People who wear a modular leg prosthesis and have little room between stump and floor need an everyday prosthetic foot with a cosmetic footshell. They walk outdoors in all weathers, in ordinary shoes or thong sandals, and want the ankle and toes to look like a foot. The foot has no power. It should soften the heel strike, follow uneven ground and give energy back at push-off.

Prosthetists order it by size from a component catalogue. They fit and align it, and open it for inspection at the bench without damaging it. This order is for a left foot in size 26. A right foot will follow and should share what it can.

The maker moulds rubber and plastics, thermosets included, and works aluminium. It cannot lay up or cure continuous-fibre composites, and it buys in textiles.

| Need | Target or limit |
|---|---|
| Wearer | up to 125 kg |
| Walking load | 1.2 body weights at heel strike and at push-off; 1.5 N m per kg at the ankle |
| Life | ISO 10328, two million cycles at the rated weight |
| Shoe | 260 mm foot, 5 mm heel rise |
| Leg connection | four-sided pyramid 12 mm high, 16.8 mm across the faces at the top, faces leaning 15°, on a dome of 25 mm radius; receiver with four M8 set screws; 7° of alignment each way |
| Height, under the heel to the dome's crown | 75 mm at most |
| Mass with shell | 700 g at most |
| Give at the heel | 10 mm at least |
| Side slope followed | 3° each way at least |
| Sandal post | 3 mm thick |
| Surroundings | outdoor, wet, −10 to 60 °C; 1 m drop |
| Volume | 5,000 a year |
| Cost to make | about €160 |

# The design

**What a step asks**

A wearer of 125 kg weighs 1,226 N, so heel strike and push-off each load the foot with 1.2 × 1,226 = 1,471 N. The ankle moment is 125 × 1.5 = 188 N m, which puts the push-off force 128 mm ahead of the pyramid. There are no motors, bearings, cables or hoses: every movement is elastic and driven by body weight.

**A spring that fits under a low ankle**

A rigid keel with a soft heel would be the cheapest layout, but it returns nothing at push-off. A C-shaped leaf stores more, but its bend has to lie behind the adapter, about 44 mm behind the pyramid. There push-off makes 1,471 × 172 mm = 253 N m, a third more than under the pyramid, and a leaf of 48 × 7.6 mm would see 6 × 253,000 / (48 × 7.6²) = 550 MPa. A thicker one adds mass and takes its extra thickness twice from the 75 mm allowed, above the bend and below it.

I choose one leaf that slopes down at 20° from the adapter and flattens under the ball. It is about 184 mm long. The build height comes to 67 mm.

The leaf is 7.6 mm thick under the adapter and 2.4 mm at the tips, so that the stress stays even. At 88 mm from the load the section is about 48 × 6.4 mm without the slit, and 1,471 × 88 × 6 / (48 × 6.4²) is about 400 MPa. At 48 mm from the load it is still about 375 MPa.

A slit 2.5 mm wide parts the forefoot into two tongues that bend by unlike amounts on a side slope. It ends under the pyramid, where the bending is already falling toward the bolts.

**A leaf that has to be bought in**

At 400 MPa in the wet, this form calls for a glass and carbon laminate. Steel is about four times as stiff. Thinned by a factor of 1.6 to give as much, it would see 1.6² × 400 = 1,020 MPa, too much for two million wet steps.

The maker could press the leaf in bakelite on its own equipment, but bakelite breaks at 60 to 100 MPa, a quarter of the push-off stress at best. Nobody could walk on such a foot. The maker cannot make laminates, so the leaf is bought in, pressed to drawing. With most of its fibres along its length it breaks at about 1,000 MPa in bending, 2.5 times the push-off stress. Whether it stands 400 MPa for two million wet steps, a test must show; before that the supplier must state its wet fatigue strength, and if this is lower the leaf must be thicker.

Carbon would corrode the aluminium clamp plate in the wet. The leaf's outer plies must therefore be glass, and its edges and holes sealed with resin, which its drawing has to say.

**Holding the leaf without a hard edge**

Glue alone between leaf and adapter would be peeled open at every step. About the middle of the support, push-off makes 1,471 × 117 mm = 172 N m. Bolts 27 mm behind that point must hold 6.3 kN. Two M6 bolts at 12 N m give 12 / (0.18 × 0.006) = 11 kN each, 22 kN together, so the seat stays shut while the rubber pad ahead of it carries the push. Without the pad they would need about 20 kN, so its stiffness has to be worked out.

A 4 mm plate of 7075-T6 under their heads spreads this over 530 mm², at 42 MPa. Two 3 mm dowels locate the leaf, and the bolt holes have clearance.

Ahead of the seat the adapter is relieved by 3 mm, and a rubber pad fills the height of the relief. The leaf bends over rubber instead of a metal edge. The pad is bonded to both neighbours, so it takes their slip in shear. It is forked along the slit to bear on both tongues.

**Pyramid and adapter in one forging**

A separate pyramid would put another loaded joint into a very low stack, so pyramid, dome and body are one piece of Ti-6Al-4V. Milled from bar, it would start as a block of 46 × 54 × 48 mm weighing 528 g, most of it turned to chips. At 5,000 a year and with the cost aim, it is forged with a stub for the pyramid, and only the working faces are cut. The maker works aluminium but not titanium, so the adapter is bought in finished. It needs no coating against the wet. Through the bolts, though, it would speed the corrosion of the aluminium clamp plate, which must therefore be anodised; the model doesn't show that yet.

The narrow point is the neck, 12.7 mm across the faces. If it alone carried 188 N m, it would see 188,000 / 323 mm³ = 580 MPa, above the 500 MPa or so that this titanium stands for two million cycles. The receiver must therefore sit tight on the dome, which shares the moment by friction. I estimate that share at 80 N m, which leaves about 335 MPa; it must be worked out from the set screws' pull, with the stress peak at the neck's root, and a test must confirm it. A countersunk M5 screw passes the neck freely and threads into the body below. Its pull of about 5 kN on 137 mm² takes only 36 MPa off the tension. The 300 MPa left is about all that polished 7075-T6 would stand for as long, and anodising would lower that. This is why the adapter is titanium.

**A heel that is its own stop**

A second leaf behind the ankle has too little length. Over 44 mm, a 50 mm wide laminate leaf that gives 10 mm would be 2.7 mm thick and stressed to about 1,070 MPa. A foam block needs no such length. It is 90 mm long, 51 mm wide and about 41 mm high at the back, moulded in a closed tool and bonded under the leaf. At 5° of heel travel its back is squeezed by 12.6 mm, or 31 %. Near the clamp plate the squeeze reaches about 40 %, where the foam stiffens and stops the travel.

**A shell that opens**

The shell is cast in soft rubber, because it must fold at the toes and survive drops. Its walls are 2.2 mm at the sides and 2.8 mm at the sole. An open slot of 3.6 mm between the first two toes takes a sandal post. Two 4 mm drains let rinse water out.

A one-piece shell closed to the ankle would have to stretch a 70 × 50 mm opening over a heel block of 90 × 51 mm. I stop the shell at a wider rim and close it with an injection-moulded cap. TPU keeps the cap flexible enough to snap on in the cold. A bead on its spigot engages the rim by 0.8 mm all round.

In the forefoot, a moulded rubber toe insert is cast into the shell. The tongues slide into its slot up a ramp of six ribs, with 3.4 mm free ahead of the tips. At the heel, a rubber lip snaps over a PA6 plate foamed into the block, covering 4.9 mm of it behind and 2.9 mm at each side.

**Bought parts, assembly and service**

Leaf and adapter are bought to drawing. Bolts, dowels, pyramid screw and a knitted polyethylene sock are bought too. The sock lies between module and shell.

The screw and dowels go into the adapter first, then pad, leaf, clamp plate and bolts, with glue on pad and seat and thread locker on the screws. The heel block is bonded over the bolt heads and the sock drawn on. The module enters the shell toe first, a shoehorn levers the heel past the lip, and the cap snaps on. Inspection reverses the last three steps; whether lip and bead survive it undamaged is to be tested.

The module is symmetric, so the right foot needs only its own shell, toe insert and cap.

**Check against the brief**

- **Wearer of 125 kg and walking loads:** met for a single step, not shown for lasting use. The leaf sees about 400 MPa and breaks at about 1,000; the neck sees about 300 MPa and stands about 500, if the dome takes its share.
- **ISO 10328:** to be tested. The sums leave room at the neck only with the dome's help, and for the leaf in the wet only the test can tell. The standard's static tests, well above a walking load, are still to be calculated. The pyramid's neck, the slit's root and the edges of the dowel holes are the places to watch.
- **Shoe:** met, 260 mm and 5 mm heel rise.
- **Height:** met, 67 mm.
- **Leg connection:** the pyramid and dome sizes are met: 12 mm high, 16.8 mm across the faces, 15°, on a radius of 25 mm. The 7° is to be tested, since a wide receiver at full tilt may touch the cap. Where the cap's opening is narrowest there is room for 2 × (24.2 − 36 × tan 7°) = 40 mm; a wider receiver needs a wider opening.
- **Mass:** about 688 g as drawn. The titanium adapter makes 40 cm³ × 4.43 g/cm³ = 177 g of this, and the laminate leaf 49 cm³ × 1.9 g/cm³ = 93 g. That is only 12 g under the limit, so the first feet must be weighed.
- **Heel give:** the layout allows 12.6 mm at the back of the block; the foam's stiffness is to be tested.
- **Side slope:** laid out for 4° each way, to be tested.
- **Sandal post:** met, with a 3.6 mm slot.
- **Wet, temperature and drop:** to be tested.
- **Volume:** 5,000 a year is about 100 a week; how many moulds that takes isn't worked out yet, and their output is to be tested.
- **Cost:** not costed. The forging, the shared module and the standard fasteners serve it; the bought-in leaf and adapter weigh on it, and both need quotes before release.

Nobody wears the foot before samples have passed the two million cycles, because a leaf or a neck that fails would break under the wearer.

design.py (build123d, millimetres) builds the pieces and their assembly, and ends with product, the parts list, where each made piece names the folder of its shop programs. Its other words: bodies: what moves as one, the first standing still; joins: how the copies of a body hold; joints: a tree, each at 0 in the pose drawn; order: each copy with the way it comes from, and how far; show: about six seconds of the product at work; stands: false if it is held, hung or bolted down; mounted: what a wall, door or bench holds; flexes: a piece that bends as the hinge; slings: cloth or cord fast to two bodies; bends: pressed aside as the other moves; part_of: the larger machine; in_place: wound, tied or threaded where it sits; limbs: a latch, tab or flap that bends as part of its piece; carries: the load of its use; yearly: how many are made in a year; spec: the ratings, loads, sizes and flows of such a product; turn: leaves its place by turning; tools: tool points with their payload; tolerances: datums, sizes and fits that matter, by piece. Part 1 of 2:

FILE: design.py
"""Passive low-profile prosthetic foot, size 26, left: a spring module in a sock, in a cosmetic shell with an ankle cap."""

import functools
import math
from bisect import bisect

from build123d import *

# All but the fulcrum pad, the clamp plate and the standard fasteners share one origin: under the pyramid, level with the ball of the foot. Toes point to -Y, the outer side is +X.

# The foot as it is aligned
HEEL_HEIGHT = 5
BUILD_HEIGHT = 67  # from under the heel to the crown of the dome
BALL_Y, HEEL_Y = -114, 44  # where the sole bears on the floor
PAST = 80  # clear of the foot, to the sides and behind

# Leg connection: the standard four-sided pyramid on a spherical dome, for any receiver with four M8 set screws
DOME_R = 25
DOME_CROWN = HEEL_HEIGHT + BUILD_HEIGHT
PYRAMID_H, PYRAMID_W, PYRAMID_D = 12, 16.8, 20  # height, across the faces and across the turned corners at the top
PYRAMID_TOP = DOME_CROWN + PYRAMID_H
PYRAMID_LEAN = 15
PYRAMID_FACE_H, PYRAMID_ROOT_R = 7, 5  # under its flat each face curves out into the dome
PYRAMID_CHAMFER, PYRAMID_BAND = 0.8, 2  # at the turned corners
NECK_D, NECK_TOP, NECK_R = 16.5, PYRAMID_TOP - 10, 3
SCREW_D, SCREW_PITCH, SCREW_L, SCREW_HEAD_D, SCREW_KEY = 5, 0.8, 20, 11.2, 3  # ISO 10642 M5x20
SCREW_SUNK, SOCKET_DEPTH = 0.4, 2.2
SCREW_CLEAR_D, SCREW_CLEAR_DEPTH = 5.3, 12.5  # the screw passes the neck freely and clamps it
TAP_DRILL_D, TAP_DEPTH, TAP_DRILL_DEPTH = 4.2, 22, 24.5

# Skin. The foot's sections: y, inner side, outer side, sole, height of the widest line, top, x of the crest, fullness of the top, arch
FOOT_ROWS = [
    (-150, -37, 43.5, 2, 12, 23.5, -14, 2.4, 0),
    (-132, -38.5, 49.5, 0.7, 11.5, 28, -13.5, 2.3, 0),
    (-112, -41.5, 53, 0.2, 10, 35.5, -12, 2.2, 0),
    (-88, -41, 51.5, 1, 10.5, 47, -9.5, 2, 3),
    (-62, -37, 45, 3.5, 14, 59.5, -7.5, 2.1, 6),
    (-32, -33, 39.5, 5.5, 17.5, 67, -3.5, 2.4, 6.5),
    (0, -31.5, 38, 5, 17.5, 64.5, 0, 2.6, 1.5),
    (30, -30.5, 33.5, 5, 16, 59, 0, 2.3, 0),
    (67, -30, 29.5, 5, 17, 56.5, 0, 2.1, 0),
]
HEEL_ROUND, BALL_ROUND, SOLE_FULLNESS = 38, 28, 4
# The ankle's outline at the top of the cap, as radii at even steps from +X round through +Y
CAP_TOP = PYRAMID_TOP
ANKLE_RADII = [32.9, 34.5, 35.7, 37.6, 42, 50.4, 59.9, 57.1, 46.4, 39.4, 36.4, 35.7, 35.8, 36.1, 37.4, 40.7, 46.3, 51.5, 49.6, 41.9, 35.2, 31.5, 30.4, 31.2]
# How that outline grows downward: z, and its scale to the front, the back, the inner and the outer side
ANKLE_ROWS = [(30, 2.1, 1.04, 0.98, 1.01), (48, 1.73, 1.03, 1.01, 1.04), (64, 1.37, 1.02, 1.02, 1.05), (74, 1.16, 1.01, 1.01, 1.02), (CAP_TOP, 1, 1, 1, 1), (94, 0.86, 0.99, 0.99, 0.98)]
ANKLE_FOOT, ANKLE_ROUND, ANKLE_BLEND = 62, 48, 16  # where the ankle starts to round off into the foot, over what depth, and how softly
# The toes from the big one outward, each from tip to root: y, x, half width, underside, top
TOE_ROWS = [
    [(-191, -24, 12.5, 5.5, 23.5), (-176, -26, 12.5, 5, 28.5), (-158, -26.5, 11, 4.5, 29), (-136, -27.5, 12.5, 2, 31), (-112, -28.5, 14.5, 3.5, 34), (-85, -23, 11, 8, 32)],
    [(-193, -1, 8, 7, 17.5), (-182, -1.5, 8, 6, 21), (-167, -2.5, 8, 6, 24.5), (-150, -4, 9, 5, 28), (-125, -3.5, 10, 4, 32.5), (-95, -3, 10, 7, 37)],
    [(-188.5, 11, 8, 6.5, 16.5), (-179, 12.5, 8.5, 5, 20), (-164, 12, 8.5, 4.5, 24), (-147, 11, 9, 3.5, 27.5), (-124, 13.5, 10, 4, 30.5), (-95, 14.5, 10, 7, 33.5)],
    [(-178, 22, 7.5, 6, 15.5), (-168, 24, 8.5, 4.5, 18.5), (-155, 25, 9, 3.5, 23), (-140, 25.5, 9, 3, 26.5), (-120, 28, 10, 4, 28.5), (-95, 28, 10, 7, 28.5)],
    [(-162.5, 34.5, 7, 5.5, 13.5), (-154, 36.5, 8, 4.5, 16.5), (-143, 39, 9, 3, 21), (-130, 40.5, 9.5, 2.5, 24), (-115, 41.5, 10, 2.5, 24), (-95, 40.5, 9, 4, 22)],
]
TOE_TIP_ROUND, TOE_ROOT_ROUND = [13, 8, 8, 8, 7], 25
GROOVE_ROWS = [(-200, 2.5), (-165, 2.7), (-138, 4), (-110, 8.5), (-60, 8.5)]  # y, how softly the toes run into each other and the instep
# Nails: x, y, depth under the skin, half width, half length, slope toward the tip, slope outward, turn toward the big toe
NAILS = [(-24, -183, 1.8, 10, 8, 19, 5, 6), (-0.8, -188.2, 1.1, 5.2, 4.8, 21, 7, 8), (12, -185.2, 1, 4.8, 4.2, 25, 9, 12), (24, -173.4, 0.6, 3.4, 3.2, 17, 13, 22), (36, -158.8, 0.6, 3, 2.8, 18, 21, 30)]
NAIL_WALL_H, NAIL_FLARE, NAIL_CUTICLE = 4, 1, 4  # the wall round a nail leans out, most at the back
# Slot for a sandal strap, cut through a web between the first two toes
SLOT_W, SLOT_EDGE_R, SLOT_ROOT, SLOT_MOUTH = 3.6, 0.8, (-13.2, -147.5), (-10, -200)
WEB_X, WEB_Z, WEB_Y, WEB_SIZE = -12, 14.5, -178, (11, 6, 9)
# The skin is lofted through sections that fan out from a line over the instep, down the ankle and along the foot:
# section, y of that line, lean, distance to the section's middle, its x, half span across, half span along, flatness
FAN_Z = 72
SPINE_ROWS = [(0, -100, 0, 104, 0, 0, 22, 0), (5, -100, 11.5, 102, 0, 0, 26, 0), (11, -100, 22.5, 96, 0, 0, 32, 0), (16, -100, 33, 83, 0, 0, 22, 0), (21, -100, 50, 64, 2, 9, 6, 0.2),
              (25, -101, 73, 55, 4, 23, 0, 0.55), (28, -104, 90, 57, 4.5, 33, 0, 0.8)]
TOE_SECTIONS = 14
# The line through the toe tips, on which the loft ends: place across, x, y, z
TIP_ROWS = [(-1, -31, -180, 15), (-0.6, -19, -180, 14.5), (-0.15, -2, -183, 13), (0.2, 12, -180, 12.5), (0.6, 26, -168, 11.5), (1, 37, -153, 10)]
SEAM_ROWS = [(-90, 64), (-48, 64.5), (-20, 66), (5, 66), (30, 65), (PAST, 63)]  # y, z of the wavy seam between shell and cap
PARTING_ROWS = [(-230, 11.2), (-180, 11.2), (-112, 10), (-88, 10.5), (-62, 13), (-43, 17.5), (-28, 22), (-14, 24), (-3, 22.5), (8, 19), (20, 15.5), (34, 13.5), (50, 14.3), (67, 16.8), (100, 17)]  # y, z of the mould's parting
MOULD_LINE_FRONT, MOULD_LINE_H, MOULD_LINE_FLANK, MOULD_LINE_ROOT = -48, 0.15, 14, 0.55  # the faint ridge that it leaves round the heel: its slope, and how deep it is rooted

# Inside of the shell
SHELL_WALL, SOLE_WALL, TOE_WALL = 2.2, 2.8, 2.4  # square to the skin: sides and instep, the whole sole out to the toes, and the toes' tops
SEAT_Z, SEAT_PLAY = 9, 0.2  # the cradle that cups the heel block
KERB_H, KERB_FRONT, KERB_RAMP = 3.6, -2, 12  # its kerb keeps the heel block back under the lip
LIP_H, LIP_LAND, LIP_FRONT = 13, 1.2, 20  # the heel latch
LIP_OVERLAP, LIP_SIDE_OVERLAP = 5.5, 3.5
RAMP_L, RAMP_RIBS, RAMP_PITCH, RAMP_RIB_T = 24, 6, 8.5, 2.8  # a ramp of ribs leads the tongues from the sole up into the toe insert
DRAIN_D, DRAINS = 4, [(28, -102), (0, 12)]  # x, y: beside that ramp, and in the cradle

# The shell's thickened rim has a rebate that takes the cap's spigot all round, and a groove for its bead
RIM_UNDER, RIM_W, RIM_LAND, REBATE_DEPTH = 57, 6.7, 2.5, 4.2
RIB_PLACES = [0.465, 0.29, 0.13, 0.02, 0.86, 0.64]  # ribs on the ledge back the spigot: shares of the way round from +X
RIB_T, RIB_H, RIB_CREST = 1.4, 3, 0.6

# Ankle cap
CAP_PLATE, CAP_WALL, CAP_EDGE_R, CAP_SEAM_R = 2.8, 2.5, 1, 0.5
CAP_LEVELS = [CAP_TOP - 4.4 * k for k in range(6)]  # its sections, down past the seam
OPENING_RADII = [34.6, 33.4, 30.1, 27.2, 26, 25.4, 24.9, 24.3, 24.2, 25.9, 29.7, 34, 35.6]  # at even steps from the front round to the back
OPENING_CHAMFER = 1.1
SPIGOT_T, SPIGOT_PLAY, CAP_DRAFT = 1.4, 0.1, 1.5
BEAD_H, BEAD_HOOK, BEAD_LAND, BEAD_LEAN = 0.9, 1.7, 0.5, 10  # its height, how far under the seam it hooks, its crest, and the slope of its hooking face

# Spring: a pressed laminate, tapered so that it is stressed evenly. A place "along" is measured on its flat top, rearward from the pyramid's axis
SPRING_W, SPRING_REAR_W, SPRING_TIP_R, SPRING_TIP_Y, SPRING_REAR = 54, 48, 10, -137, 43
SPRING_T, SPRING_TIP_T, SPRING_SLOPE = 7.6, 2.4, 20  # thick under the adapter, and at the tips
SPRING_FULL, SPRING_THINNING, SPRING_TAPER = -11, 2.1, 1.8  # ahead of this place along it thins by these angles, on the slope and on the toe
SPRING_TAIL, SPRING_TAIL_TAPER = 28, 8  # along, where the tail begins
SPRING_TOE_Z, SPRING_TOP_Z, SPRING_UNDER_R, SPRING_OVER_R = 8, 43.5, 170, 175  # under the tongues, and on top at the pyramid's axis
SPRING_CHORD, SPRING_DRAFT = 15, 2  # the slope from tips to tail; its mould opens square to that
SLIT_W, SLIT_ROOT = 2.5, 0  # the slit ends under the adapter, where the leaf's bending has fallen by half

# The leaf bends over a pad that is bonded to it and to the adapter, so that nothing rubs and no water gets between
FULCRUM_W, FULCRUM_FRONT, FULCRUM_REAR, FULCRUM_T, FULCRUM_FRONT_R, FULCRUM_REAR_R = 44, -26, 3.5, 3, 11, 2
FULCRUM_FORK_W = 3  # it is forked along the slit, so that it bears on the middle of each tongue

# Behind it two bolts and a plate clamp the leaf to the adapter's seat, with 22 kN against the 6 kN with which a push-off prises it, and two dowels set it
BOLT_D, BOLT_PITCH, BOLT_L, BOLT_HEAD_D, BOLT_KEY, BOLT_SOCKET = 6, 1, 22, 10, 5, 3.3  # ISO 4762 M6x22, 12.9, tightened to 12 N m
BOLT_CLEAR_D, BOLT_DRILL_D, BOLT_TAP_DEPTH, BOLT_DRILL_DEPTH = 6.6, 5, 12, 14
BOLT_ALONG = 16
BOLT_PLACES = [(x, BOLT_ALONG) for x in (-8, 8)]  # x, along
CLAMP_W, CLAMP_L, CLAMP_T, CLAMP_R = 32, 20, 4, 7  # it spreads their pull to 42 MPa on the laminate
DOWEL_D, DOWEL_L, DOWEL_CLEAR_D = 3, 8, 3.15  # ISO 2338 3x8
DOWEL_HOLE_D, DOWEL_DEPTH, DOWEL_DRILL_D, DOWEL_DRILL_DEPTH = 2.98, 4.5, 2.85, 5
DOWEL_PLACES = [(x, 11) for x in (-17, 17)]
HOLE_CHAMFER = 0.3

# Adapter body
ADAPTER_TOP = 61
ADAPTER_ROWS = [(30, 46.6, -28.5, 28.5, 9, 17), (66, 42.8, -21.5, 25, 20.5, 19)]  # as forged: z, width, front, back, corner radii at the front and the back
SEAT_FRONT, RELIEF_R = 6, 2  # ahead of this place along, the base is relieved for the fulcrum pad

# Heel block
SOCK_T = 0.6
PAD_W, PAD_FRONT_Y, PAD_REAR_Y, PAD_H, PAD_FRONT_R, PAD_SOLE_R, PAD_EDGE_R = 51, -30, 60, 10.5, 12, 7, 0.6
PAD_Z = SEAT_Z + SOCK_T
LEDGE_Z = PAD_Z + PAD_H
PAD_STEP_Y, PAD_STEP_H, PAD_STEP_LEAN, PAD_RAMP = 5, 4, 15, 5  # a step that bears on the kerb, and a ramp that clears the arch
COLUMN_ROWS = [(17, 42.5, -28, 54), (57, 37.5, -26, 39.5)]  # z, width, front, back
CLAMP_PLAY = 0.2  # a pocket sets the block on the clamp plate
HEAD_PLAY, HEAD_ROOM = 1, 4  # the sockets for the bolts' heads are deep enough to close with the foam
PLATE_T, PLATE_FRONT, PLATE_WINDOW = 2, 17, (28, 25, 46, 4)  # a hard plate in the ledge takes the latch; its window's width, front, back and corner radius

# Toe insert
INSERT_REAR_Y, INSERT_MID_Z, INSERT_LEAN = -107, 13.6, 3.5  # it reaches back over the ball, and carries the tongues there
INSERT_WEB = (3, 36, 2.5)  # x, half width and half height of the web between its ridges
POCKET_END_Y, POCKET_SIDE_PLAY = SPRING_TIP_Y - 4, 0.2
POCKET_LEAD, POCKET_FLARE_UP, POCKET_FLARE_DOWN, POCKET_FLARE_SIDE = 9, 1.6, 0.4, 2
# Over and beside the slot it is cored out between webs: y of each core's end, z of its floor, and its x, width and height at the rear face and at that end
CORE_ROWS = [(-164, 14.9, (-27.5, 17.5, 13.9), (-26.5, 10, 6.3)), (-140, 14.9, (-7, 19, 17.6), (-7.5, 17, 5.6)), (-156, 14.9, (12.5, 15.5, 15.1), (11.5, 7, 4.2)),
             (-148, 14.9, (26.5, 8.5, 12.1), (26, 6, 4.2)), (-137, 8.5, (40.5, 15, 11), (38, 9, 8))]
CORE_R = 2
INSERT_FRONT_ROWS = [(-42, -170), (-15, -173), (0, -178), (12, -175), (26, -164), (38, -151), (54, -142)]  # x, y of its front edge
INSERT_REACH = 0.8  # how far toward the toe tips its sections run

# Sock. Its cuff is gathered round the pyramid, with a fold at the back: x, y, z of the hem's crest
CUFF_POINTS = [(13, 4, 83.3), (12.6, 10.5, 82.8), (8, 14.2, 83.3), (3.4, 18.6, 84.2), (-1.6, 21.2, 84.8), (-6, 19.6, 85), (-7, 15.2, 84), (-7.2, 11.4, 82.5),
               (-11.4, 6.6, 85.2), (-12.8, -0.6, 85.7), (-11.2, -7.5, 85.2), (-6.8, -11.4, 84.2), (-0.8, -12.6, 83.9), (6.5, -10.8, 83.5), (11.4, -3.8, 83.4)]
CUFF_TURN = 15  # where the first of these lies, from +X
# Its neck, from the adapter up: how far it is gathered, share of the height, half thickness, share of the ribs' depth
NECK_ROWS = [(0, 0, 0.5, 0), (0.07, 0.19, 0.5, 0), (0.26, 0.38, 0.55, 0.3), (0.6, 0.54, 0.7, 0.7), (0.87, 0.7, 0.95, 1), (0.98, 0.87, 1.3, 1)]
HEM_R, CUFF_RIBS, CUFF_RIB_H = 1.55, 44, 0.08
NECK_FOOT_R = 21.4  # where the neck leaves the adapter
NECK_SLACK, NECK_SLACK_AT = 7, 45  # the surplus bags out behind, at this angle round the cuff


def curve(rows):
    """A smooth curve through rows: it gives the other columns at any value of the first."""
    places = [row[0] for row in rows]
    near = [(rows[max(k - 1, 0)], rows[min(k + 1, len(rows) - 1)]) for k in range(len(rows))]
    slopes = [[(v - u) / (b[0] - a[0]) for u, v in zip(a[1:], b[1:])] for a, b in near]

    @functools.lru_cache(64)
    def at(s):
        s = min(max(s, places[0]), places[-1])
        k = min(bisect(places, s), len(rows) - 1) - 1
        h = places[k + 1] - places[k]
        t = (s - places[k]) / h
        rise, out, back = t * t * (3 - 2 * t), h * t * (1 - t) ** 2, h * t * t * (t - 1)
        return [a + (b - a) * rise + p * out + q * back for a, b, p, q in zip(rows[k][1:], rows[k + 1][1:], slopes[k], slopes[k + 1])]

    return at


def closed_curve(rows):
    """The same round a full turn, for rows at even steps; it takes degrees."""
    return curve([(360 * k / len(rows), *rows[k % len(rows)]) for k in range(-len(rows), len(rows) + 2)])


def side_curve(rows):
    """The height at any y of the spline through (y, z) rows."""
    spline = Edge.make_spline(rows)
    return curve([tuple(point)[:2] for point in spline.positions([k / 100 for k in range(101)])])


foot_at, ankle_at, groove_at, spine_at, tip_at = map(curve, (FOOT_ROWS, ANKLE_ROWS, GROOVE_ROWS, SPINE_ROWS, TIP_ROWS))
seam_at, parting_at = side_curve(SEAM_ROWS), side_curve(PARTING_ROWS)
toes_at, insert_front_at = [curve(rows) for rows in TOE_ROWS], curve(INSERT_FRONT_ROWS)
ankle_radius_at, cuff_at = closed_curve([(r,) for r in ANKLE_RADII]), closed_curve(CUFF_POINTS)


def sin(degrees):
    return math.sin(math.radians(degrees))


def cos(degrees):
    return math.cos(math.radians(degrees))


def tan(degrees):
    return math.tan(math.radians(degrees))


# The sculpted form. Each off_ function tells how far a point lies outside a part of it; lofts are laid where that is 0.
def off_oval(across, up, along, half, high, deep, fullness, end=2.3):
    """A section of that fullness (2 an ellipse, 4 nearly square), whose end is rounded over deep."""
    along = max(along, 0)
    size = ((abs(across / half) ** fullness + abs(up / high) ** fullness) ** (end / fullness) + (along / deep) ** end) ** (1 / end)
    return math.hypot(across, up, along) * (1 - 1 / size) if size > 1e-6 else -abs(high)


def blend(a, b, width):
    """Two parts joined, with a soft fillet between them."""
    return min(a, b) - width * max(1 - abs(a - b) / width, 0) ** 3 / 6


def off_foot(x, y, z):
    inner, outer, sole, widest, top, crest, fullness, arch = foot_at(y)
    z -= arch * ((outer - x) / (outer - inner)) ** 2 * min(max((top - z) / (top - sole), 0), 1)
    along, deep = (y - FOOT_ROWS[-1][0] + HEEL_ROUND, HEEL_ROUND) if y > 0 else (FOOT_ROWS[1][0] - y, BALL_ROUND)
    high, fullness = (top - widest, fullness) if z > widest else (widest - sole, SOLE_FULLNESS)
    return off_oval(x - crest, z - widest, along, (outer if x > crest else inner) - crest, high, deep, fullness)


def off_ankle(x, y, z):
    front, back, inner, outer = ankle_at(z)
    way = math.degrees(math.atan2(y, x))
    u = cos(way) / (outer + inner + (outer - inner) * cos(way)) * 2
    v = sin(way) / (back + front + (back - front) * sin(way) * (3 - sin(way) ** 2) / 2) * 2
    radius = ankle_radius_at(math.degrees(math.atan2(v, u)))[0] / math.hypot(u, v)
    return off_oval(math.hypot(x, y), 0, ANKLE_FOOT - z, radius, radius, ANKLE_ROUND, 2, 2.4)


def off_toe(k, x, y, z):
    middle, half, under, top = toes_at[k](y)
    tip, root = TOE_ROWS[k][0][0] + TOE_TIP_ROUND[k], TOE_ROWS[k][-1][0] - 10
    along, deep = (tip - y, TOE_TIP_ROUND[k]) if y < root else (y - root, TOE_ROOT_ROUND)
    return off_oval(x - middle, z - (under + top) / 2, along, half, (top - under) / 2, deep, 2.5, 2.4)


def off_skin(x, y, z):
    body = blend(off_foot(x, y, z), off_ankle(x, y, z), ANKLE_BLEND)
    if y > GROOVE_ROWS[-1][0]:
        return body
    soft = groove_at(y)[0]
    toes = off_oval(x - WEB_X, z - WEB_Z, WEB_Y - y, *WEB_SIZE, 2)
    for k in range(len(TOE_ROWS)):
        toes = blend(toes, off_toe(k, x, y, z), soft)
    return blend(body, toes, soft)


def skin_normal(point, step=0.2):
    """The way out through the skin, near a point."""
    here = off_skin(*point)
    slope = [off_skin(*(v + step * (k == axis) for k, v in enumerate(point))) - here for axis in range(3)]
    return [v / (math.hypot(*slope) or 1) for v in slope]


def under_skin(wall, sole=None):
    """The form that lies a wall's thickness under the skin: a step of that length, square to the skin, ends on it. The wall thickens to sole where the skin faces down."""
    def off(*point):
        stepped = point
        for _ in range(2):
            normal = skin_normal(stepped)
            depth = wall + ((sole or wall) - wall) * min(max(-1.2 * normal[2], 0), 1)
            stepped = [v + depth * n for v, n in zip(point, normal)]
        return max(off_skin(*stepped), off_skin(*point) + wall)  # the second holds in the grooves between the toes

    return off


def insert_middle(x):
    """The height at which the toe insert is widest."""
    return INSERT_MID_Z - x * tan(INSERT_LEAN)


def off_lining(x, y, z):
    """The inside of the shell's wall. It stops short of the toes' tips, which stay solid."""
    toes = min(max((INSERT_REAR_Y - y) / BALL_ROUND, 0), 1)
    off = under_skin(SHELL_WALL + (TOE_WALL - SHELL_WALL) * toes, SOLE_WALL)(x, y, z)
    web = off_oval(x - INSERT_WEB[0], z - insert_middle(x), 0, *INSERT_WEB[1:], 1, 4)
    off += (blend(off, web, TOE_WALL) - off) * toes
    return -blend(-off, y - insert_front_at(x)[0], 2 * TOE_WALL)


def meet(off, start, way):
    """The point where a ray from inside leaves the form."""
    at = lambda t: tuple(a + b * t for a, b in zip(start, way))
    near, near_off, far = 0, off(*start), 1
    while (far_off := off(*at(far))) < 0:
        near, near_off, far = far, far_off, far + min(max(-0.7 * far_off, 0.7), 9)
    for _ in range(30):
        t = near + (far - near) * near_off / (near_off - far_off)
        if abs(miss := off(*at(t))) < 1e-3:
            break
        near, near_off, far, far_off = (t, miss, far, far_off) if miss < 0 else (near, near_off, t, miss)
    return at(t)


def section(off, number, count, toward_tips=0.0, over_tips=0.0):
    """The points of the upper and the lower half of a section, from the inner to the outer side.
    Past the ball it bends toward the line of the toe tips (0 to 1), and then closes over them (0 to 90 degrees)."""
    fan_y, lean, distance, x, span, reach, flat = spine_at(number)
    y, z = fan_y + distance * cos(lean), FAN_Z - distance * sin(lean)
    halves = [], []
    for i in range(-count, count + 1):
        u = i / count
        place, fan = u * (1.25 - 0.25 * u ** 4), 90 * ((1 - flat) * u + flat * u ** 7)
        start = [a + (b - a) * toward_tips for a, b in zip((x + span * place, y, z), tip_at(place))]
        start[0] += 5 * sin(180 * toward_tips) * max(place, 0)
        start[1] -= over_tips / 90
        ahead, yaw = cos(fan) * sin(over_tips), 35 * max(place, 0)
        for half, up in zip(halves, (cos(fan) * cos(over_tips), -cos(fan) * cos(over_tips))):
            back, rise = -cos(lean) * up, sin(lean) * up
            half.append(meet(off, (start[0], start[1] + reach * back, start[2] + reach * rise), (sin(fan) + ahead * sin(yaw), back - ahead * cos(yaw), rise)))
    return halves


def ring(points):
    return Wire(Edge.make_spline(points, periodic=True, parameters=list(range(len(points) + 1))))


def sewn(faces):
    solid = Solid(Shell(faces))
    return solid if solid.volume > 0 else Solid(solid.wrapped.Reversed())


def sculpted(off, count, reach=1.0):
    """A form as one loft, from a flat lid over the seam to the toe tips, where the halves of the last section lie on each other."""
    sections = [section(off, k, count) for k in range(SPINE_ROWS[-1][0] + 1)]
    sections += [section(off, SPINE_ROWS[-1][0], count, reach * k / TOE_SECTIONS) for k in range(1, TOE_SECTIONS + 1)]
    sections += [section(off, SPINE_ROWS[-1][0], count, reach, angle) for angle in range(18, 91, 18)]
    wires = []
    for upper, lower in sections:
        up, down = (Vector(upper[1]) - Vector(lower[1])) / 2, (Vector(lower[-2]) - Vector(upper[-2])) / 2
        smooth = up.length > 0.9 * (Vector(upper[1]) - Vector(upper[0])).length
        halves = (upper, [up, down]), (lower[::-1], [down, up])
        wires.append(Wire([Edge.make_spline(points, ways if smooth else None, parameters=list(range(len(points))), scale=False) for points, ways in halves]))
    return sewn([*Shell.make_loft(wires).faces(), Face(wires[0])])


def ankle_rays(count=48):
    """Level rays that fan out round the ankle: where each starts, and its way."""
    return [((0, 24 * sin(angle), 0), (cos(angle), sin(angle), 0)) for angle in (360 * k / count for k in range(count))]


def waterline(z):
    """The ankle's outline at a height."""
    return ring([meet(off_skin, (*start[:2], z), way) for start, way in ankle_rays()])


@functools.cache
def skin():
    return sculpted(off_skin, 40)


@functools.cache
def lining():
    return sculpted(off_lining, 28, INSERT_REACH)


def side_extrusion(outline):
    """An outline of (y, z) edges, drawn out to both sides."""
    return Solid.extrude(Plane.YZ.offset(-PAST) * Face(Wire(outline)), (2 * PAST, 0, 0))


def beside_curve(rows, z):
    """All that lies between a smooth line through (y, z) rows and the level z."""
    (first, low), (last, high) = rows[0], rows[-1]
    return side_extrusion([Edge.make_spline(rows), *Wire.make_polygon([(last, high), (last, z), (first, z), (first, low)], close=False).edges()])


def plan(width, front, rear, front_r, rear_r=None):
    """A symmetric outline with rounded corners at the front, and at the back rounded corners or a half circle."""
    with BuildSketch() as outline:
        with BuildLine():
            half = width / 2
            waist = rear - (rear_r or half)
            FilletPolyline((-half, waist), (-half, front), (half, front), (half, waist), radius=front_r)
            if rear_r:
                RadiusArc((half, waist), (half - rear_r, rear), -rear_r)
                Line((half - rear_r, rear), (rear_r - half, rear))
                RadiusArc((rear_r - half, rear), (-half, waist), -rear_r)
            else:
                ThreePointArc((half, waist), (0, rear), (-half, waist))
        make_face()
    return outline.face()


# Spring
def spring_top():
    """The plane of the leaf's flat top, on which the adapter stands; its origin lies under the pyramid."""
    return Plane((0, 0, SPRING_TOP_Z), (1, 0, 0), (0, -sin(SPRING_SLOPE), cos(SPRING_SLOPE)))


def on_spring(along, depth=0.0):
    """The y and z of a place along that plane, at a depth under it."""
    return tuple(spring_top().from_local_coords((0, along, -depth)))[1:]


def spring_side(lines, radius, out, past):
    """One side of the leaf in (y, z), moved up by out and running past both ends. Each of its lines is a point and a slope; the first corner is a wide bend."""
    lines = [(tan(angle), z - y * tan(angle) + out / cos(angle)) for y, z, angle in lines]
    places = [SPRING_TIP_Y - past, *((b[1] - a[1]) / (a[0] - b[0]) for a, b in zip(lines, lines[1:])), on_spring(SPRING_REAR)[0] + past]
    points = [(y, slope * y + z) for y, (slope, z) in zip(places, (*lines, lines[-1]))]
    with BuildLine() as side:
        FilletPolyline(*points[:3], radius=radius - out)
        for start, end in zip(points[2:], points[3:]):
            Line(start, end)
    return side.edges().sort_by(Axis.X)


def spring_under(grow=0.0, past=10):
    """Flat under the ball and then sloping; it thickens up to the fulcrum."""
    full = on_spring(SPRING_FULL, SPRING_T)
    return spring_side([(SPRING_TIP_Y, SPRING_TOE_Z, 0), (*full, SPRING_SLOPE - SPRING_THINNING), (*full, SPRING_SLOPE)], SPRING_UNDER_R, -grow, past)


def spring_over(grow=0.0, past=10):
    tail = on_spring(SPRING_TAIL)
    return spring_side([(SPRING_TIP_Y, SPRING_TOE_Z + SPRING_TIP_T, SPRING_TAPER), (*tail, SPRING_SLOPE), (*tail, SPRING_SLOPE - SPRING_TAIL_TAPER)], SPRING_OVER_R, grow, past)


def between(under, over):
    """The band between two sides of the leaf."""
    ends = [[side.vertices().sort_by(Axis.X)[k] for side in (under, over)] for k in (0, -1)]
    return side_extrusion([*under, *over, *(Edge.make_line(*end) for end in ends)])


SPRING_PLAN = Plane(spring_top().origin, (1, 0, 0), (0, -sin(SPRING_CHORD), cos(SPRING_CHORD)))
SPRING_TIP = round(SPRING_PLAN.to_local_coords(Vector(0, SPRING_TIP_Y, SPRING_TOE_Z + SPRING_TIP_T)).Y)


def spring_outline(grow=0.0):
    """The leaf seen square to its chord: widest at the tongues, and round at the tail."""
    tip = SPRING_W / 2 - SPRING_TIP_R, SPRING_TIP + SPRING_TIP_R
    tail = SPRING_REAR - SPRING_REAR_W / 2
    lean = math.degrees(math.atan2(tip[0], tail - tip[1]) - math.asin((SPRING_REAR_W / 2 - SPRING_TIP_R) / math.hypot(tip[0], tail - tip[1])))
    corner, round_end, out = SPRING_TIP_R + grow, SPRING_REAR_W / 2 + grow, Vector(cos(lean), sin(lean))
    with BuildSketch() as outline:
        with BuildLine():
            front = Line((-tip[0], SPRING_TIP - grow), (tip[0], SPRING_TIP - grow))
            toe = RadiusArc(front @ 1, Vector(tip) + out * corner, -corner)
            flank = Line(toe @ 1, Vector(0, tail) + out * round_end)
            mirror([toe, flank], about=Plane.YZ)
            ThreePointArc(flank @ 1, (0, SPRING_REAR + grow), (-(flank @ 1).X, (flank @ 1).Y))
        make_face()
    return outline.face()


def leaf(grow=0.0):
    """Its edge leans in toward the top, for the mould."""
    depth = 3 * SPRING_T
    with BuildPart() as part:
        extrude(SPRING_PLAN.offset(-depth) * spring_outline(grow + depth * tan(SPRING_DRAFT)), amount=2 * depth, dir=SPRING_PLAN.z_dir, taper=SPRING_DRAFT)
        add(between(spring_under(grow), spring_over(grow)), mode=Mode.INTERSECT)
    return part.part


def make_spring():
    with BuildPart() as spring:
        add(leaf())
        with BuildSketch(spring_top()):
            SlotCenterPoint((0, SPRING_TIP), (0, SLIT_ROOT - SLIT_W / 2), SLIT_W)
        extrude(amount=SPRING_W, both=True, mode=Mode.SUBTRACT)
        for places, diameter in ((BOLT_PLACES, BOLT_CLEAR_D), (DOWEL_PLACES, DOWEL_CLEAR_D)):
            with Locations(spring_top()), Locations(*places):
                CounterSinkHole(diameter / 2, diameter / 2 + HOLE_CHAMFER, 2 * SPRING_T, counter_sink_angle=90)
    return spring.part


def make_fulcrum_pad():
    with BuildPart() as pad:
        with BuildSketch() as outline:
            add(plan(FULCRUM_W, FULCRUM_FRONT, FULCRUM_REAR, FULCRUM_FRONT_R, FULCRUM_REAR_R))
            SlotCenterPoint((0, FULCRUM_FRONT), (0, SLIT_ROOT - FULCRUM_FORK_W / 2), FULCRUM_FORK_W, mode=Mode.SUBTRACT)
            fillet(outline.vertices().sort_by_distance((0, FULCRUM_FRONT))[:2], FULCRUM_REAR_R)
        extrude(amount=FULCRUM_T)
    return pad.part


def make_clamp_plate():
    with BuildPart() as plate:
        with BuildSketch():
            RectangleRounded(CLAMP_W, CLAMP_L, CLAMP_R)
            with Locations(*((x, 0) for x, _ in BOLT_PLACES)):
                Circle(BOLT_CLEAR_D / 2, mode=Mode.SUBTRACT)
        extrude(amount=CLAMP_T)
    return plate.part


# Adapter
def adapter_block(grow=0.0):
    """The body with its forging draft, before the base is cut."""
    with BuildPart() as block:
        loft([Pos(0, 0, z) * plan(width + 2 * grow, front - grow, rear + grow, front_r + grow, rear_r + grow) for z, width, front, rear, front_r, rear_r in ADAPTER_ROWS], ruled=True)
    return block.part


def dome_radius(z):
    return math.sqrt(DOME_R ** 2 - (z - DOME_CROWN + DOME_R) ** 2)


# In the plane of the axis, as radius and height: the foot of a face's flat, and the centres of its root and of the turned neck's fillet
FACE_FOOT = Vector(PYRAMID_W / 2 - PYRAMID_FACE_H * tan(PYRAMID_LEAN), PYRAMID_TOP - PYRAMID_FACE_H)
ROOT_CENTRE = FACE_FOOT + Vector(cos(PYRAMID_LEAN), -sin(PYRAMID_LEAN)) * PYRAMID_ROOT_R
DOME_CENTRE = Vector(0, DOME_CROWN - DOME_R)
NECK_CENTRE = DOME_CENTRE + Vector(NECK_D / 2 + NECK_R, math.sqrt((DOME_R + NECK_R) ** 2 - (NECK_D / 2 + NECK_R) ** 2))
DOME_START = DOME_CENTRE + (NECK_CENTRE - DOME_CENTRE).normalized() * DOME_R


def adapter_base(x, along):
    """A place on the base, with its axis pointing out of the metal."""
    return spring_top().location * Pos(x, along) * Rot(0, 180, 0)


def make_adapter():
    base = spring_top()
    with BuildPart() as adapter:
        add(adapter_block())
        split(bisect_by=Plane.XY.offset(ADAPTER_TOP), keep=Keep.BOTTOM)
        split(bisect_by=base, keep=Keep.TOP)
        with BuildSketch(Plane(base.origin, base.y_dir, base.x_dir)):  # the relief ahead of the seat
            with Locations((SEAT_FRONT, 0)):
                RectangleRounded(SPRING_W, 2 * FULCRUM_T, RELIEF_R, align=(Align.MAX, Align.CENTER))
        extrude(amount=SPRING_W, both=True, mode=Mode.SUBTRACT)
        with BuildSketch(Plane.XZ):  # dome, neck and the cone of the pyramid's corners
            with BuildLine():
                dome = RadiusArc((dome_radius(ADAPTER_TOP), ADAPTER_TOP), DOME_START, -DOME_R)
                neck = RadiusArc(DOME_START, (NECK_D / 2, NECK_CENTRE.Y), NECK_R)
                Polyline(neck @ 1, (NECK_D / 2, NECK_TOP), (PYRAMID_D / 2, PYRAMID_TOP - PYRAMID_BAND), (PYRAMID_D / 2, PYRAMID_TOP - PYRAMID_CHAMFER),
                         (PYRAMID_D / 2 - PYRAMID_CHAMFER, PYRAMID_TOP), (0, PYRAMID_TOP), (0, ADAPTER_TOP), dome @ 0)
            make_face()
        revolve(axis=Axis.Z)
        for angle in range(0, 360, 90):  # the four faces
            with BuildSketch(Plane.XZ.rotated((0, 0, angle))):
                with BuildLine():
                    root = RadiusArc(FACE_FOOT, ROOT_CENTRE - Vector(0, PYRAMID_ROOT_R), -PYRAMID_ROOT_R)
                    Polyline(root @ 1, (PYRAMID_D, (root @ 1).Y), (PYRAMID_D, PYRAMID_TOP), (PYRAMID_W / 2, PYRAMID_TOP), FACE_FOOT)
                make_face()
            extrude(amount=PYRAMID_D, both=True, mode=Mode.SUBTRACT)
        with Locations((0, 0, PYRAMID_TOP)):
            CounterSinkHole(SCREW_CLEAR_D / 2, SCREW_HEAD_D / 2 + SCREW_SUNK, SCREW_CLEAR_DEPTH, counter_sink_angle=90)
            Hole(SCREW_D / 2, TAP_DEPTH)
            Hole(TAP_DRILL_D / 2, TAP_DRILL_DEPTH)
        with Locations(*(adapter_base(*place) for place in BOLT_PLACES)):
            CounterSinkHole(BOLT_D / 2, BOLT_D / 2 + HOLE_CHAMFER, BOLT_TAP_DEPTH, counter_sink_angle=90)
            Hole(BOLT_DRILL_D / 2, BOLT_DRILL_DEPTH)
        with Locations(*(adapter_base(*place) for place in DOWEL_PLACES)):
            CounterSinkHole(DOWEL_HOLE_D / 2, DOWEL_HOLE_D / 2 + HOLE_CHAMFER, DOWEL_DEPTH, counter_sink_angle=90)
            Hole(DOWEL_DRILL_D / 2, DOWEL_DRILL_DEPTH)
    return adapter.part


def make_spring_bolt():
    with BuildPart() as bolt:
        Cylinder(BOLT_D / 2, BOLT_L, align=(Align.CENTER, Align.CENTER, Align.MAX))
        Cylinder(BOLT_HEAD_D / 2, BOLT_D, align=(Align.CENTER, Align.CENTER, Align.MIN))
        ends = bolt.edges().group_by(Axis.Z)
        chamfer(ends[0] + ends[-1], BOLT_PITCH / 2)
        with BuildSketch(Plane.XY.offset(BOLT_D)):
            RegularPolygon(BOLT_KEY / 2, 6, major_radius=False)
        extrude(amount=-BOLT_SOCKET, mode=Mode.SUBTRACT)
    return bolt.part


def make_dowel():
    with BuildPart() as dowel:
        Cylinder(DOWEL_D / 2, DOWEL_L, align=(Align.CENTER, Align.CENTER, Align.MIN))
        chamfer(dowel.edges().filter_by(GeomType.CIRCLE), DOWEL_D / 10)
    return dowel.part


# Where the clamp plate lies on the leaf's underside and the bolts' heads on the plate, and where the dowels bottom in the adapter
CLAMP_SEAT = adapter_base(0, BOLT_ALONG) * Pos(0, 0, SPRING_T)
BOLT_SEATS = [adapter_base(*place) * Pos(0, 0, SPRING_T + CLAMP_T) for place in BOLT_PLACES]
DOWEL_SEATS = [adapter_base(*place) * Pos(0, 0, -DOWEL_DEPTH) for place in DOWEL_PLACES]


def make_pyramid_screw():
    with BuildPart() as screw:
        Cylinder(SCREW_D / 2, SCREW_L, align=(Align.CENTER, Align.CENTER, Align.MAX))
        Cone(SCREW_D / 2, SCREW_HEAD_D / 2, (SCREW_HEAD_D - SCREW_D) / 2, align=(Align.CENTER, Align.CENTER, Align.MAX))
        chamfer(screw.edges().sort_by(Axis.Z)[0], SCREW_D / 10)
        with BuildSketch():
            RegularPolygon(SCREW_KEY / 2, 6, major_radius=False)
        extrude(amount=-SOCKET_DEPTH, mode=Mode.SUBTRACT)
        Cone(SCREW_KEY / 3, 0.7 * SCREW_KEY, SCREW_KEY / 5, align=(Align.CENTER, Align.CENTER, Align.MAX), mode=Mode.SUBTRACT)
    return screw.part


# Heel block
def heel_pad(grow, bottom, top):
    """The rounded foot of the heel block, grown to the sides, between two heights."""
    step, step_top = PAD_STEP_Y - grow, bottom + PAD_STEP_H
    front = step - PAD_STEP_H * tan(PAD_STEP_LEAN)
    relief = Wire.make_polygon([(step + bottom * tan(PAD_STEP_LEAN), 0), (front, step_top), (-PAST, step_top + (front + PAST) * tan(PAD_RAMP)), (-PAST, 0)])
    with BuildPart() as pad:
        extrude(Pos(0, 0, bottom) * plan(PAD_W + 2 * grow, PAD_FRONT_Y - grow, PAD_REAR_Y + grow, PAD_FRONT_R + grow), amount=top - bottom, dir=(0, 0, 1))
        fillet(pad.edges().group_by(Axis.Z)[0], PAD_SOLE_R + grow)
        add(side_extrusion(relief.edges()), mode=Mode.SUBTRACT)
    return pad.part


def heel_body(grow=0.0):
    """The pad, whose ledge the shell's lip snaps over, and a column that runs up into the spring."""
    with BuildPart() as heel:
        add(heel_pad(grow, PAD_Z - grow, LEDGE_Z + grow))
        fillet(heel.edges().group_by(Axis.Z)[-1], PAD_EDGE_R + grow)
        loft([Pos(0, 0, z) * plan(width + 2 * grow, front - grow, rear + grow, PAD_FRONT_R + grow) for z, width, front, rear in COLUMN_ROWS], ruled=True)
        split(bisect_by=spring_top().offset(-SPRING_T / 2), keep=Keep.BOTTOM)
    return heel.part


def make_heel_plate():
    with BuildPart() as plate:
        extrude(Pos(0, 0, LEDGE_Z) * plan(PAD_W, PAD_FRONT_Y, PAD_REAR_Y, PAD_FRONT_R), amount=PLATE_T, dir=(0, 0, -1))
        fillet(plate.edges().group_by(Axis.Z)[-1], PAD_EDGE_R)
        split(bisect_by=Plane.XZ.offset(-PLATE_FRONT), keep=Keep.BOTTOM)
        extrude(Pos(0, 0, LEDGE_Z) * plan(*PLATE_WINDOW), amount=PLATE_T, dir=(0, 0, -1), mode=Mode.SUBTRACT)
    return plate.part


def heel_outside():
    """The block with its plate: its top follows the leaf's underside, with an upright pocket for the clamp plate and two sockets."""
    pocket_lean, head_lean, room_lean = (depth * tan(SPRING_SLOPE) for depth in (CLAMP_T, BOLT_D, HEAD_ROOM))
    floor = spring_top().offset(-SPRING_T - CLAMP_T)
    with BuildPart() as heel:
        add(heel_body())
        add(between(spring_under(), spring_over(SPRING_T)), mode=Mode.SUBTRACT)
        with BuildSketch(floor):
            with Locations((0, BOLT_ALONG - pocket_lean / 2)):
                RectangleRounded(CLAMP_W + CLAMP_PLAY, CLAMP_L + pocket_lean + CLAMP_PLAY, CLAMP_R)
        extrude(amount=2 * CLAMP_T, dir=(0, 0, 1), mode=Mode.SUBTRACT)
        with BuildSketch(floor.offset(-BOLT_D - HEAD_ROOM)):
            with Locations(*((x, along - room_lean - head_lean / 2) for x, along in BOLT_PLACES)):
                SlotCenterToCenter(head_lean, BOLT_HEAD_D + HEAD_PLAY, rotation=90)
        extrude(amount=2 * (BOLT_D + HEAD_ROOM), dir=(0, 0, 1), mode=Mode.SUBTRACT)
    return heel.part


def make_heel_block():
    with BuildPart() as heel:
        add(heel_outside())
        add(make_heel_plate(), mode=Mode.SUBTRACT)
    return heel.part


# Sock
def sock_neck():
    """The loose neck over the dome, gathered into a ribbed cuff with a rolled hem: one loft up the outside and down the inside."""
    count, foot_z = 2 * CUFF_RIBS, ADAPTER_TOP + SOCK_T

    def mid_line(angle, gathered, height):
        x, y, z = cuff_at(angle)
        foot = NECK_FOOT_R * cos(angle + CUFF_TURN), NECK_FOOT_R * sin(angle + CUFF_TURN)
        bag = 1 + NECK_SLACK / NECK_FOOT_R * sin(180 * height) * max(cos(angle - NECK_SLACK_AT), 0) ** 2
        return Vector((foot[0] + (x - foot[0]) * gathered) * bag, (foot[1] + (y - foot[1]) * gathered) * bag, foot_z + (z - HEM_R - foot_z) * height)

    def round_neck(gathered, height, out, up=0.0, ribbed=0.0):
        points = []
        for k in range(count):
            angle = 360 * k / count
            along = mid_line(angle + 12, gathered, 0) - mid_line(angle - 12, gathered, 0)
            rib = 1 + ribbed * CUFF_RIB_H * (-1) ** k / math.hypot(out, up)
            points.append(mid_line(angle, gathered, height) + (along.cross(Vector(0, 0, 1)).normalized() * out + Vector(0, 0, up)) * rib)
        return ring(points)

    rings = [round_neck(gathered, height, half, 0, ribbed) for gathered, height, half, ribbed in NECK_ROWS]
    rings += [round_neck(1, 1, HEM_R * cos(angle), HEM_R * sin(angle), 1 - angle / 240) for angle in (0, 60, 120, 180)]
    rings += [round_neck(gathered, height, -half) for gathered, height, half, _ in NECK_ROWS[::-1]]
    return sewn([Shell.make_loft(rings).face(), Face(rings[0], [rings[-1]])])


def module_shape(grow):
    """Spring, heel block and the adapter's body as one, for the sock to lie on."""
    with BuildPart() as sleeve:
        add(adapter_block(grow))
        split(bisect_by=Plane.XY.offset(ADAPTER_TOP + grow), keep=Keep.BOTTOM)
        split(bisect_by=spring_top().offset(-grow), keep=Keep.TOP)
        add([leaf(grow), heel_body(grow)])
    return sleeve.part


def make_sock():
    with BuildPart() as sock:
        add(module_shape(SOCK_T))
        add(module_shape(0), mode=Mode.SUBTRACT)
        with BuildSketch(Plane.XY.offset(ADAPTER_TOP - SOCK_T)):
            Circle(NECK_FOOT_R - SOCK_T)
        extrude(amount=3 * SOCK_T, mode=Mode.SUBTRACT)
        add(sock_neck())
    return sock.part


# Toe insert
def sandal_slot(grow=0.0):
    with BuildPart() as slot:
        with BuildSketch():
            SlotCenterPoint(SLOT_MOUTH, SLOT_ROOT, SLOT_W + 2 * grow)
        extrude(amount=PAST, both=True)
    return slot.part


@functools.cache
def hollow():
    """All that lies within the shell's wall."""
    with BuildPart() as part:
        add(lining())
        add(sandal_slot(TOE_WALL), mode=Mode.SUBTRACT)
    return part.part


@functools.cache
def insert_body():
    return hollow().split(Plane.XZ.offset(-INSERT_REAR_Y), Keep.TOP)


def insert_pocket():
    """The slot for the spring's tongues in their sock, with a flared mouth and room ahead of the tips."""
    floor, mouth, lead = SPRING_TOE_Z - SOCK_T, INSERT_REAR_Y, INSERT_REAR_Y - POCKET_LEAD
    roof = lambda y: SPRING_TOE_Z + SPRING_TIP_T + SOCK_T + (y - SPRING_TIP_Y) * tan(SPRING_TAPER)
    outline = Wire.make_polygon([(POCKET_END_Y, floor), (lead, floor), (mouth, floor - POCKET_FLARE_DOWN), (mouth, roof(mouth) + POCKET_FLARE_UP), (lead, roof(lead)), (POCKET_END_Y, roof(POCKET_END_Y))])
    half = SPRING_W / 2 + SOCK_T + POCKET_SIDE_PLAY
    with BuildPart() as pocket:
        with BuildSketch():
            add(plan(2 * half, POCKET_END_Y, 0, SPRING_TIP_R))
            Polygon((half, lead), (half + POCKET_FLARE_SIDE, mouth), (-half - POCKET_FLARE_SIDE, mouth), (-half, lead), align=None)
        extrude(amount=CAP_TOP)
        add(side_extrusion(outline.edges()), mode=Mode.INTERSECT)
    return pocket.part


def insert_core(end, floor, *sizes):
    with BuildPart() as core:
        for y, (x, width, height) in zip((INSERT_REAR_Y, end), sizes):
            with BuildSketch(Plane.XZ.offset(-y)):
                with Locations((x, floor + (INSERT_REAR_Y - y) * tan(0.5) + height / 2)):
                    RectangleRounded(width, height, CORE_R)
        loft(ruled=True)
    return core.part


def insert_rooms():
    return [insert_pocket(), *(insert_core(*row) for row in CORE_ROWS)]


def make_toe_insert():
    with BuildPart() as insert:
        add(insert_body())
        add(insert_rooms(), mode=Mode.SUBTRACT)
    return insert.part


# Footshell
@functools.cache
def rim_points(wall):
    """Points round the wavy seam, a wall's thickness under the skin."""
    points = []
    for start, way in ankle_rays():
        point = start
        for _ in range(3):
            point = meet(under_skin(wall), (*start[:2], seam_at(point[1])[0]), way)
        points.append(point)
    return points


def rim_ring(wall, drop=0.0, level=None):
    """Their ring, lowered by drop, or laid flat at a level."""
    return ring([(x, y, level or z - drop) for x, y, z in rim_points(wall)])


def throat():
    """The ankle opening in the rim, from below: the ledge, the groove for the cap's bead, and the rebate."""
    groove = RIM_LAND - BEAD_H
    hook = BEAD_HOOK + BEAD_H * tan(BEAD_LEAN)
    rows = [(RIM_W, REBATE_DEPTH), (RIM_LAND, REBATE_DEPTH), (groove, hook + BEAD_LAND + 2 * SPIGOT_PLAY), (groove, hook), (RIM_LAND, BEAD_HOOK)]
    return Solid.make_loft([rim_ring(RIM_W, level=RIM_UNDER - 1), *(rim_ring(*row) for row in rows), rim_ring(RIM_LAND, level=CAP_TOP)], ruled=True)

def rim_rib(share):
    """A rib on the ledge, inside the cap's spigot."""
    outline = rim_ring(RIM_LAND + SPIGOT_T + 2 * SPIGOT_PLAY, REBATE_DEPTH)
    place, along = outline @ share, outline % share
    inward = Vector(-along.Y, along.X, 0).normalized()
    foot = rim_ring(RIM_W, REBATE_DEPTH).distance_to(place) - RIB_CREST / 2
    with BuildPart() as rib:
        with BuildSketch(Plane(place, inward, inward.cross(Vector(0, 0, 1)))):
            Polygon((0, -1), (foot, -1), (foot, RIB_CREST), (RIB_CREST * 1.5, RIB_H), (RIB_CREST / 2, RIB_H), align=None)
        extrude(amount=RIB_T / 2, both=True)
    return rib.part


def mould_line():
    """A three-sided rod sunk into the skin along the parting, from the arch round the heel and back; its ends dive under the skin."""
    starts = [(y, 0) for y in range(MOULD_LINE_FRONT, HEEL_Y - 9, 7)]
    rays = [*starts, *((starts[-1][0] + 2, angle) for angle in range(9, 180, 9)), *((y, 180) for y, _ in starts[::-1])]
    sections = []
    for k, (y, angle) in enumerate(rays):
        point, way = (0, y), (cos(angle), sin(angle), 0)
        for _ in range(3):
            point = meet(off_skin, (0, y, parting_at(point[1])[0]), way)
        point, normal = min(skin().find_intersection_points(Axis(point, way)), key=lambda hit: (hit[0] - Vector(point)).length)
        out = normal * math.copysign(1, normal.dot(Vector(way)))
        crest, up = point + out * (-MOULD_LINE_H if k in (0, len(rays) - 1) else MOULD_LINE_H), (Vector(0, 0, 1) - out * out.Z).normalized()
        sections.append([crest, *(crest + (up * side / tan(MOULD_LINE_FLANK) - out) * MOULD_LINE_ROOT for side in (1, -1))])
    rails = [Edge.make_spline(list(points), parameters=[k / (len(rays) - 1) for k in range(len(rays))]) for points in zip(*sections)]
    return sewn([*(Face.make_surface_from_curves(rails[k - 1], rails[k]) for k in range(3)), *(Face(Wire.make_polygon(sections[k])) for k in (0, -1))])


@functools.cache
def shell_outside():
    with BuildPart() as outside:
        add(skin())
        add(sandal_slot(), mode=Mode.SUBTRACT)
        walls = [face for face in outside.faces() if face.geom_type != GeomType.BSPLINE and face.center().Y < BALL_Y]
        fillet([edge for wall in walls for edge in wall.edges() if edge.geom_type != GeomType.LINE], SLOT_EDGE_R)
        add(beside_curve(SEAM_ROWS, CAP_TOP), mode=Mode.SUBTRACT)
        for x, y, depth, half_width, half_length, pitch, roll, turn in NAILS:
            floor = Plane(Location(meet(off_skin, (x, y, insert_middle(x)), (0, 0, 1)), (pitch, roll, -turn))).offset(-depth)
            with BuildSketch(floor):
                Ellipse(half_width, half_length)
            with BuildSketch(floor.offset(NAIL_WALL_H)):
                with Locations((0, NAIL_CUTICLE)):
                    Ellipse(half_width + NAIL_FLARE, half_length + NAIL_CUTICLE)
            loft(ruled=True, mode=Mode.SUBTRACT)
        add(mould_line())
    return outside.part


def heel_cradle():
    """A socket round the heel block's pad with a kerb in front, and the lip over its ledge: deepest at the back, and sloped on top to lead the heel in."""
    under, half, rear = LEDGE_Z + SOCK_T, PAD_W / 2 + SOCK_T - LIP_SIDE_OVERLAP, PAD_REAR_Y + SOCK_T - LIP_OVERLAP
    kerb = SEAT_Z + KERB_H
    side = [(KERB_FRONT - KERB_RAMP, 0), (PAST, 0), (PAST, under + LIP_H), (LIP_FRONT, under + LIP_H), (LIP_FRONT, under - PLATE_T), (PAD_STEP_Y, kerb), (KERB_FRONT, kerb)]
    rows = [(under, 0), (under + LIP_LAND, 0), (under + LIP_H, LIP_H - LIP_LAND)]
    with BuildPart() as cradle:
        add(side_extrusion(Wire.make_polygon(side).edges()))
        add(heel_pad(SOCK_T + SEAT_PLAY, SEAT_Z, under), mode=Mode.SUBTRACT)
        loft([Pos(0, 0, z) * plan(2 * (half + out), 0, rear + out, 1) for z, out in rows], ruled=True, mode=Mode.SUBTRACT)
    return cradle.part


def toe_ramp():
    with BuildPart() as ramp:
        with BuildSketch(*(Plane.YZ.offset((k - (RAMP_RIBS - 1) / 2) * RAMP_PITCH) for k in range(RAMP_RIBS))):
            Polygon((INSERT_REAR_Y, 0), (INSERT_REAR_Y + RAMP_L, 0), (INSERT_REAR_Y + RAMP_L, SOLE_WALL), (INSERT_REAR_Y, SPRING_TOE_Z - SOCK_T), align=None)
        extrude(amount=RAMP_RIB_T / 2, both=True)
    return ramp.part


def drains():
    with BuildPart() as holes:
        with Locations(*((x, y, SEAT_Z + 1) for x, y in DRAINS)):
            Cylinder(DRAIN_D / 2, 2 * SEAT_Z, align=(Align.CENTER, Align.CENTER, Align.MAX))
    return holes.part


@functools.cache
def shell_room():
    """What the core and the toe insert fill."""
    with BuildPart() as room:
        add(hollow())
        split(bisect_by=Plane.XY.offset(RIM_UNDER), keep=Keep.BOTTOM)
        add([heel_cradle(), toe_ramp()], mode=Mode.SUBTRACT)
        add(throat())
        add([rim_rib(share) for share in RIB_PLACES], mode=Mode.SUBTRACT)
    return room.part


def make_footshell():
    with BuildPart() as shell:
        add(shell_outside())
        add(shell_room(), mode=Mode.SUBTRACT)
        add(drains(), mode=Mode.SUBTRACT)
    return shell.part


# Ankle cap
def opening(z, grow=0.0):
    radii = OPENING_RADII + OPENING_RADII[-2:0:-1]
    return Face(ring([((r + grow) * sin(360 * k / len(radii)), -(r + grow) * cos(360 * k / len(radii)), z) for k, r in enumerate(radii)]))


def spigot():
    """The cap's spigot with its bead, solid, from below the lead-in up into the skirt."""
    face, crest = RIM_LAND + SPIGOT_PLAY, RIM_LAND + SPIGOT_PLAY - BEAD_H
    root = BEAD_HOOK + SPIGOT_PLAY
    hook = root + BEAD_H * tan(BEAD_LEAN)
    rings = [rim_ring(face + SPIGOT_T / 2, level=RIM_UNDER), rim_ring(face + SPIGOT_T / 2, REBATE_DEPTH + SPIGOT_T / 2), rim_ring(crest, hook + BEAD_LAND), rim_ring(crest, hook), rim_ring(face, root),
             rim_ring(face, -1), rim_ring(2 * RIM_W, level=CAP_LEVELS[3])]
    return Solid.make_loft(rings, ruled=True)


def below_seam(drop):
    return beside_curve([(y, z - drop) for y, z in SEAM_ROWS], 0)


@functools.cache
def cap_outside():
    with BuildPart() as outside:
        add(Solid.make_loft([waterline(z) for z in CAP_LEVELS]))
        fillet(outside.edges().group_by(Axis.Z)[-1], CAP_EDGE_R)
        add(below_seam(0), mode=Mode.SUBTRACT)
        fillet(outside.faces().sort_by(Axis.Z)[0].edges(), CAP_SEAM_R)
        add(spigot())
        add(below_seam(REBATE_DEPTH - 2 * SPIGOT_PLAY), mode=Mode.SUBTRACT)
    return outside.part


@functools.cache
def cap_room():
    """The inside of the skirt rises from the spigot without a step: upright with draft, or under the skin where that leans in further."""
    wall, ceiling = RIM_LAND + SPIGOT_PLAY + SPIGOT_T, CAP_TOP - CAP_PLATE
    top = []
    for (start, way), foot in zip(ankle_rays(), rim_points(wall)):
        upright = math.dist(foot[:2], start[:2]) - (ceiling - foot[2]) * tan(CAP_DRAFT)
        leaning = math.dist(meet(under_skin(CAP_WALL), (*start[:2], ceiling), way)[:2], start[:2])
        top.append(Vector(*start[:2], ceiling) + Vector(way) * blend(upright, leaning, CAP_WALL))
    return Solid.make_loft([rim_ring(wall - 2 * SPIGOT_PLAY, level=RIM_UNDER - 1), rim_ring(wall), ring(top)], ruled=True)


def cap_opening():
    with BuildPart() as hole:
        loft([opening(CAP_TOP - 2 * CAP_PLATE, -0.1), opening(CAP_TOP - OPENING_CHAMFER), opening(CAP_TOP + 1, OPENING_CHAMFER + 1)], ruled=True)
    return hole.part


def make_ankle_cap():
    with BuildPart() as cap:
        add(cap_outside())
        add([cap_room(), cap_opening()], mode=Mode.SUBTRACT)
    return cap.part


# On a bare floor the foot rocks back until its heel touches
REST_ANGLE = math.degrees(math.atan2(HEEL_HEIGHT, HEEL_Y - BALL_Y))
REST = Pos(0, BALL_Y, 0) * Rot(-REST_ANGLE, 0, 0) * Pos(0, -BALL_Y, 0)

if __name__ == "__main__":
    assembly = Compound(children=[
        REST * make_footshell(),  # Footshell-1
        REST * make_toe_insert(),  # Toe insert-1
        REST * make_ankle_cap(),  # Ankle cap-1
        REST * make_spring(),  # Spring-1
        REST * make_adapter(),  # Adapter-1
        REST * spring_top().location * make_fulcrum_pad(),  # Fulcrum pad-1
        REST * CLAMP_SEAT * make_clamp_plate(),  # Clamp plate-1
        *[REST * seat * make_dowel() for seat in DOWEL_SEATS],  # Dowel
        *[REST * seat * make_spring_bolt() for seat in BOLT_SEATS],  # Spring bolt, thread lock
        REST * Pos(0, 0, PYRAMID_TOP - SCREW_SUNK) * make_pyramid_screw(),  # Pyramid screw, thread lock-1
        REST * make_heel_block(),  # Heel block-1
        REST * make_heel_plate(),  # Heel plate-1
        REST * make_sock(),  # Sock-1
    ])


def at_rest(x, y, z):
    return [round(v, 3) for v in (REST * Pos(x, y, z)).position]


def way(x, y, z):
    return [round(v, 5) for v in (Rot(-REST_ANGLE, 0, 0) * Pos(x, y, z)).position]


SKIN_TONE = "#d4d4d4 plastic"
WEARER_KG = 125
WEIGHT = round(WEARER_KG * 9.81)
PEAK, PUSH_OFF_Y = round(1.2 * WEIGHT), -128  # at heel strike and at push-off, where it makes 1.5 N m a kilogram at the ankle
SPRING_PIVOT = (0, -102, 10)  # held in the toe insert, the leaf bends as if hinged just behind it
FOREFOOT_RANGE, HEEL_RANGE, GIVE_RANGE = 15, 5, 4  # the forefoot's is the push-off of a wearer of 95 kg; the heaviest one's shank rolls forward by 10 degrees
PYRAMID_SEAT = (PYRAMID_W / 2 + FACE_FOOT.X) / 2  # where the receiver's set screws bear
UNDER_SPRING = way(*-spring_top().z_dir)
DOWELS, BOLTS = ["Dowel-1", "Dowel-2"], ["Spring bolt, thread lock-1", "Spring bolt, thread lock-2"]


def on_base(x, along, depth=0.0):
    return [round(v, 2) for v in spring_top().from_local_coords((x, along, depth))]


def gait(heel, forefoot, lean, seconds):
    """A moment of a step."""
    return {"move": {"heel compression": heel, "forefoot bending": forefoot, "sideways give": lean}, "seconds": seconds}


product = {
    "name": "Low-profile prosthetic foot with footshell, size 26, left",
    "yearly": 5000,
    "part_of": "modular leg prosthesis",
    "stands": False, "mounted": ["Adapter-1"],  # in use the leg holds it by its pyramid; off the leg it also stands by itself
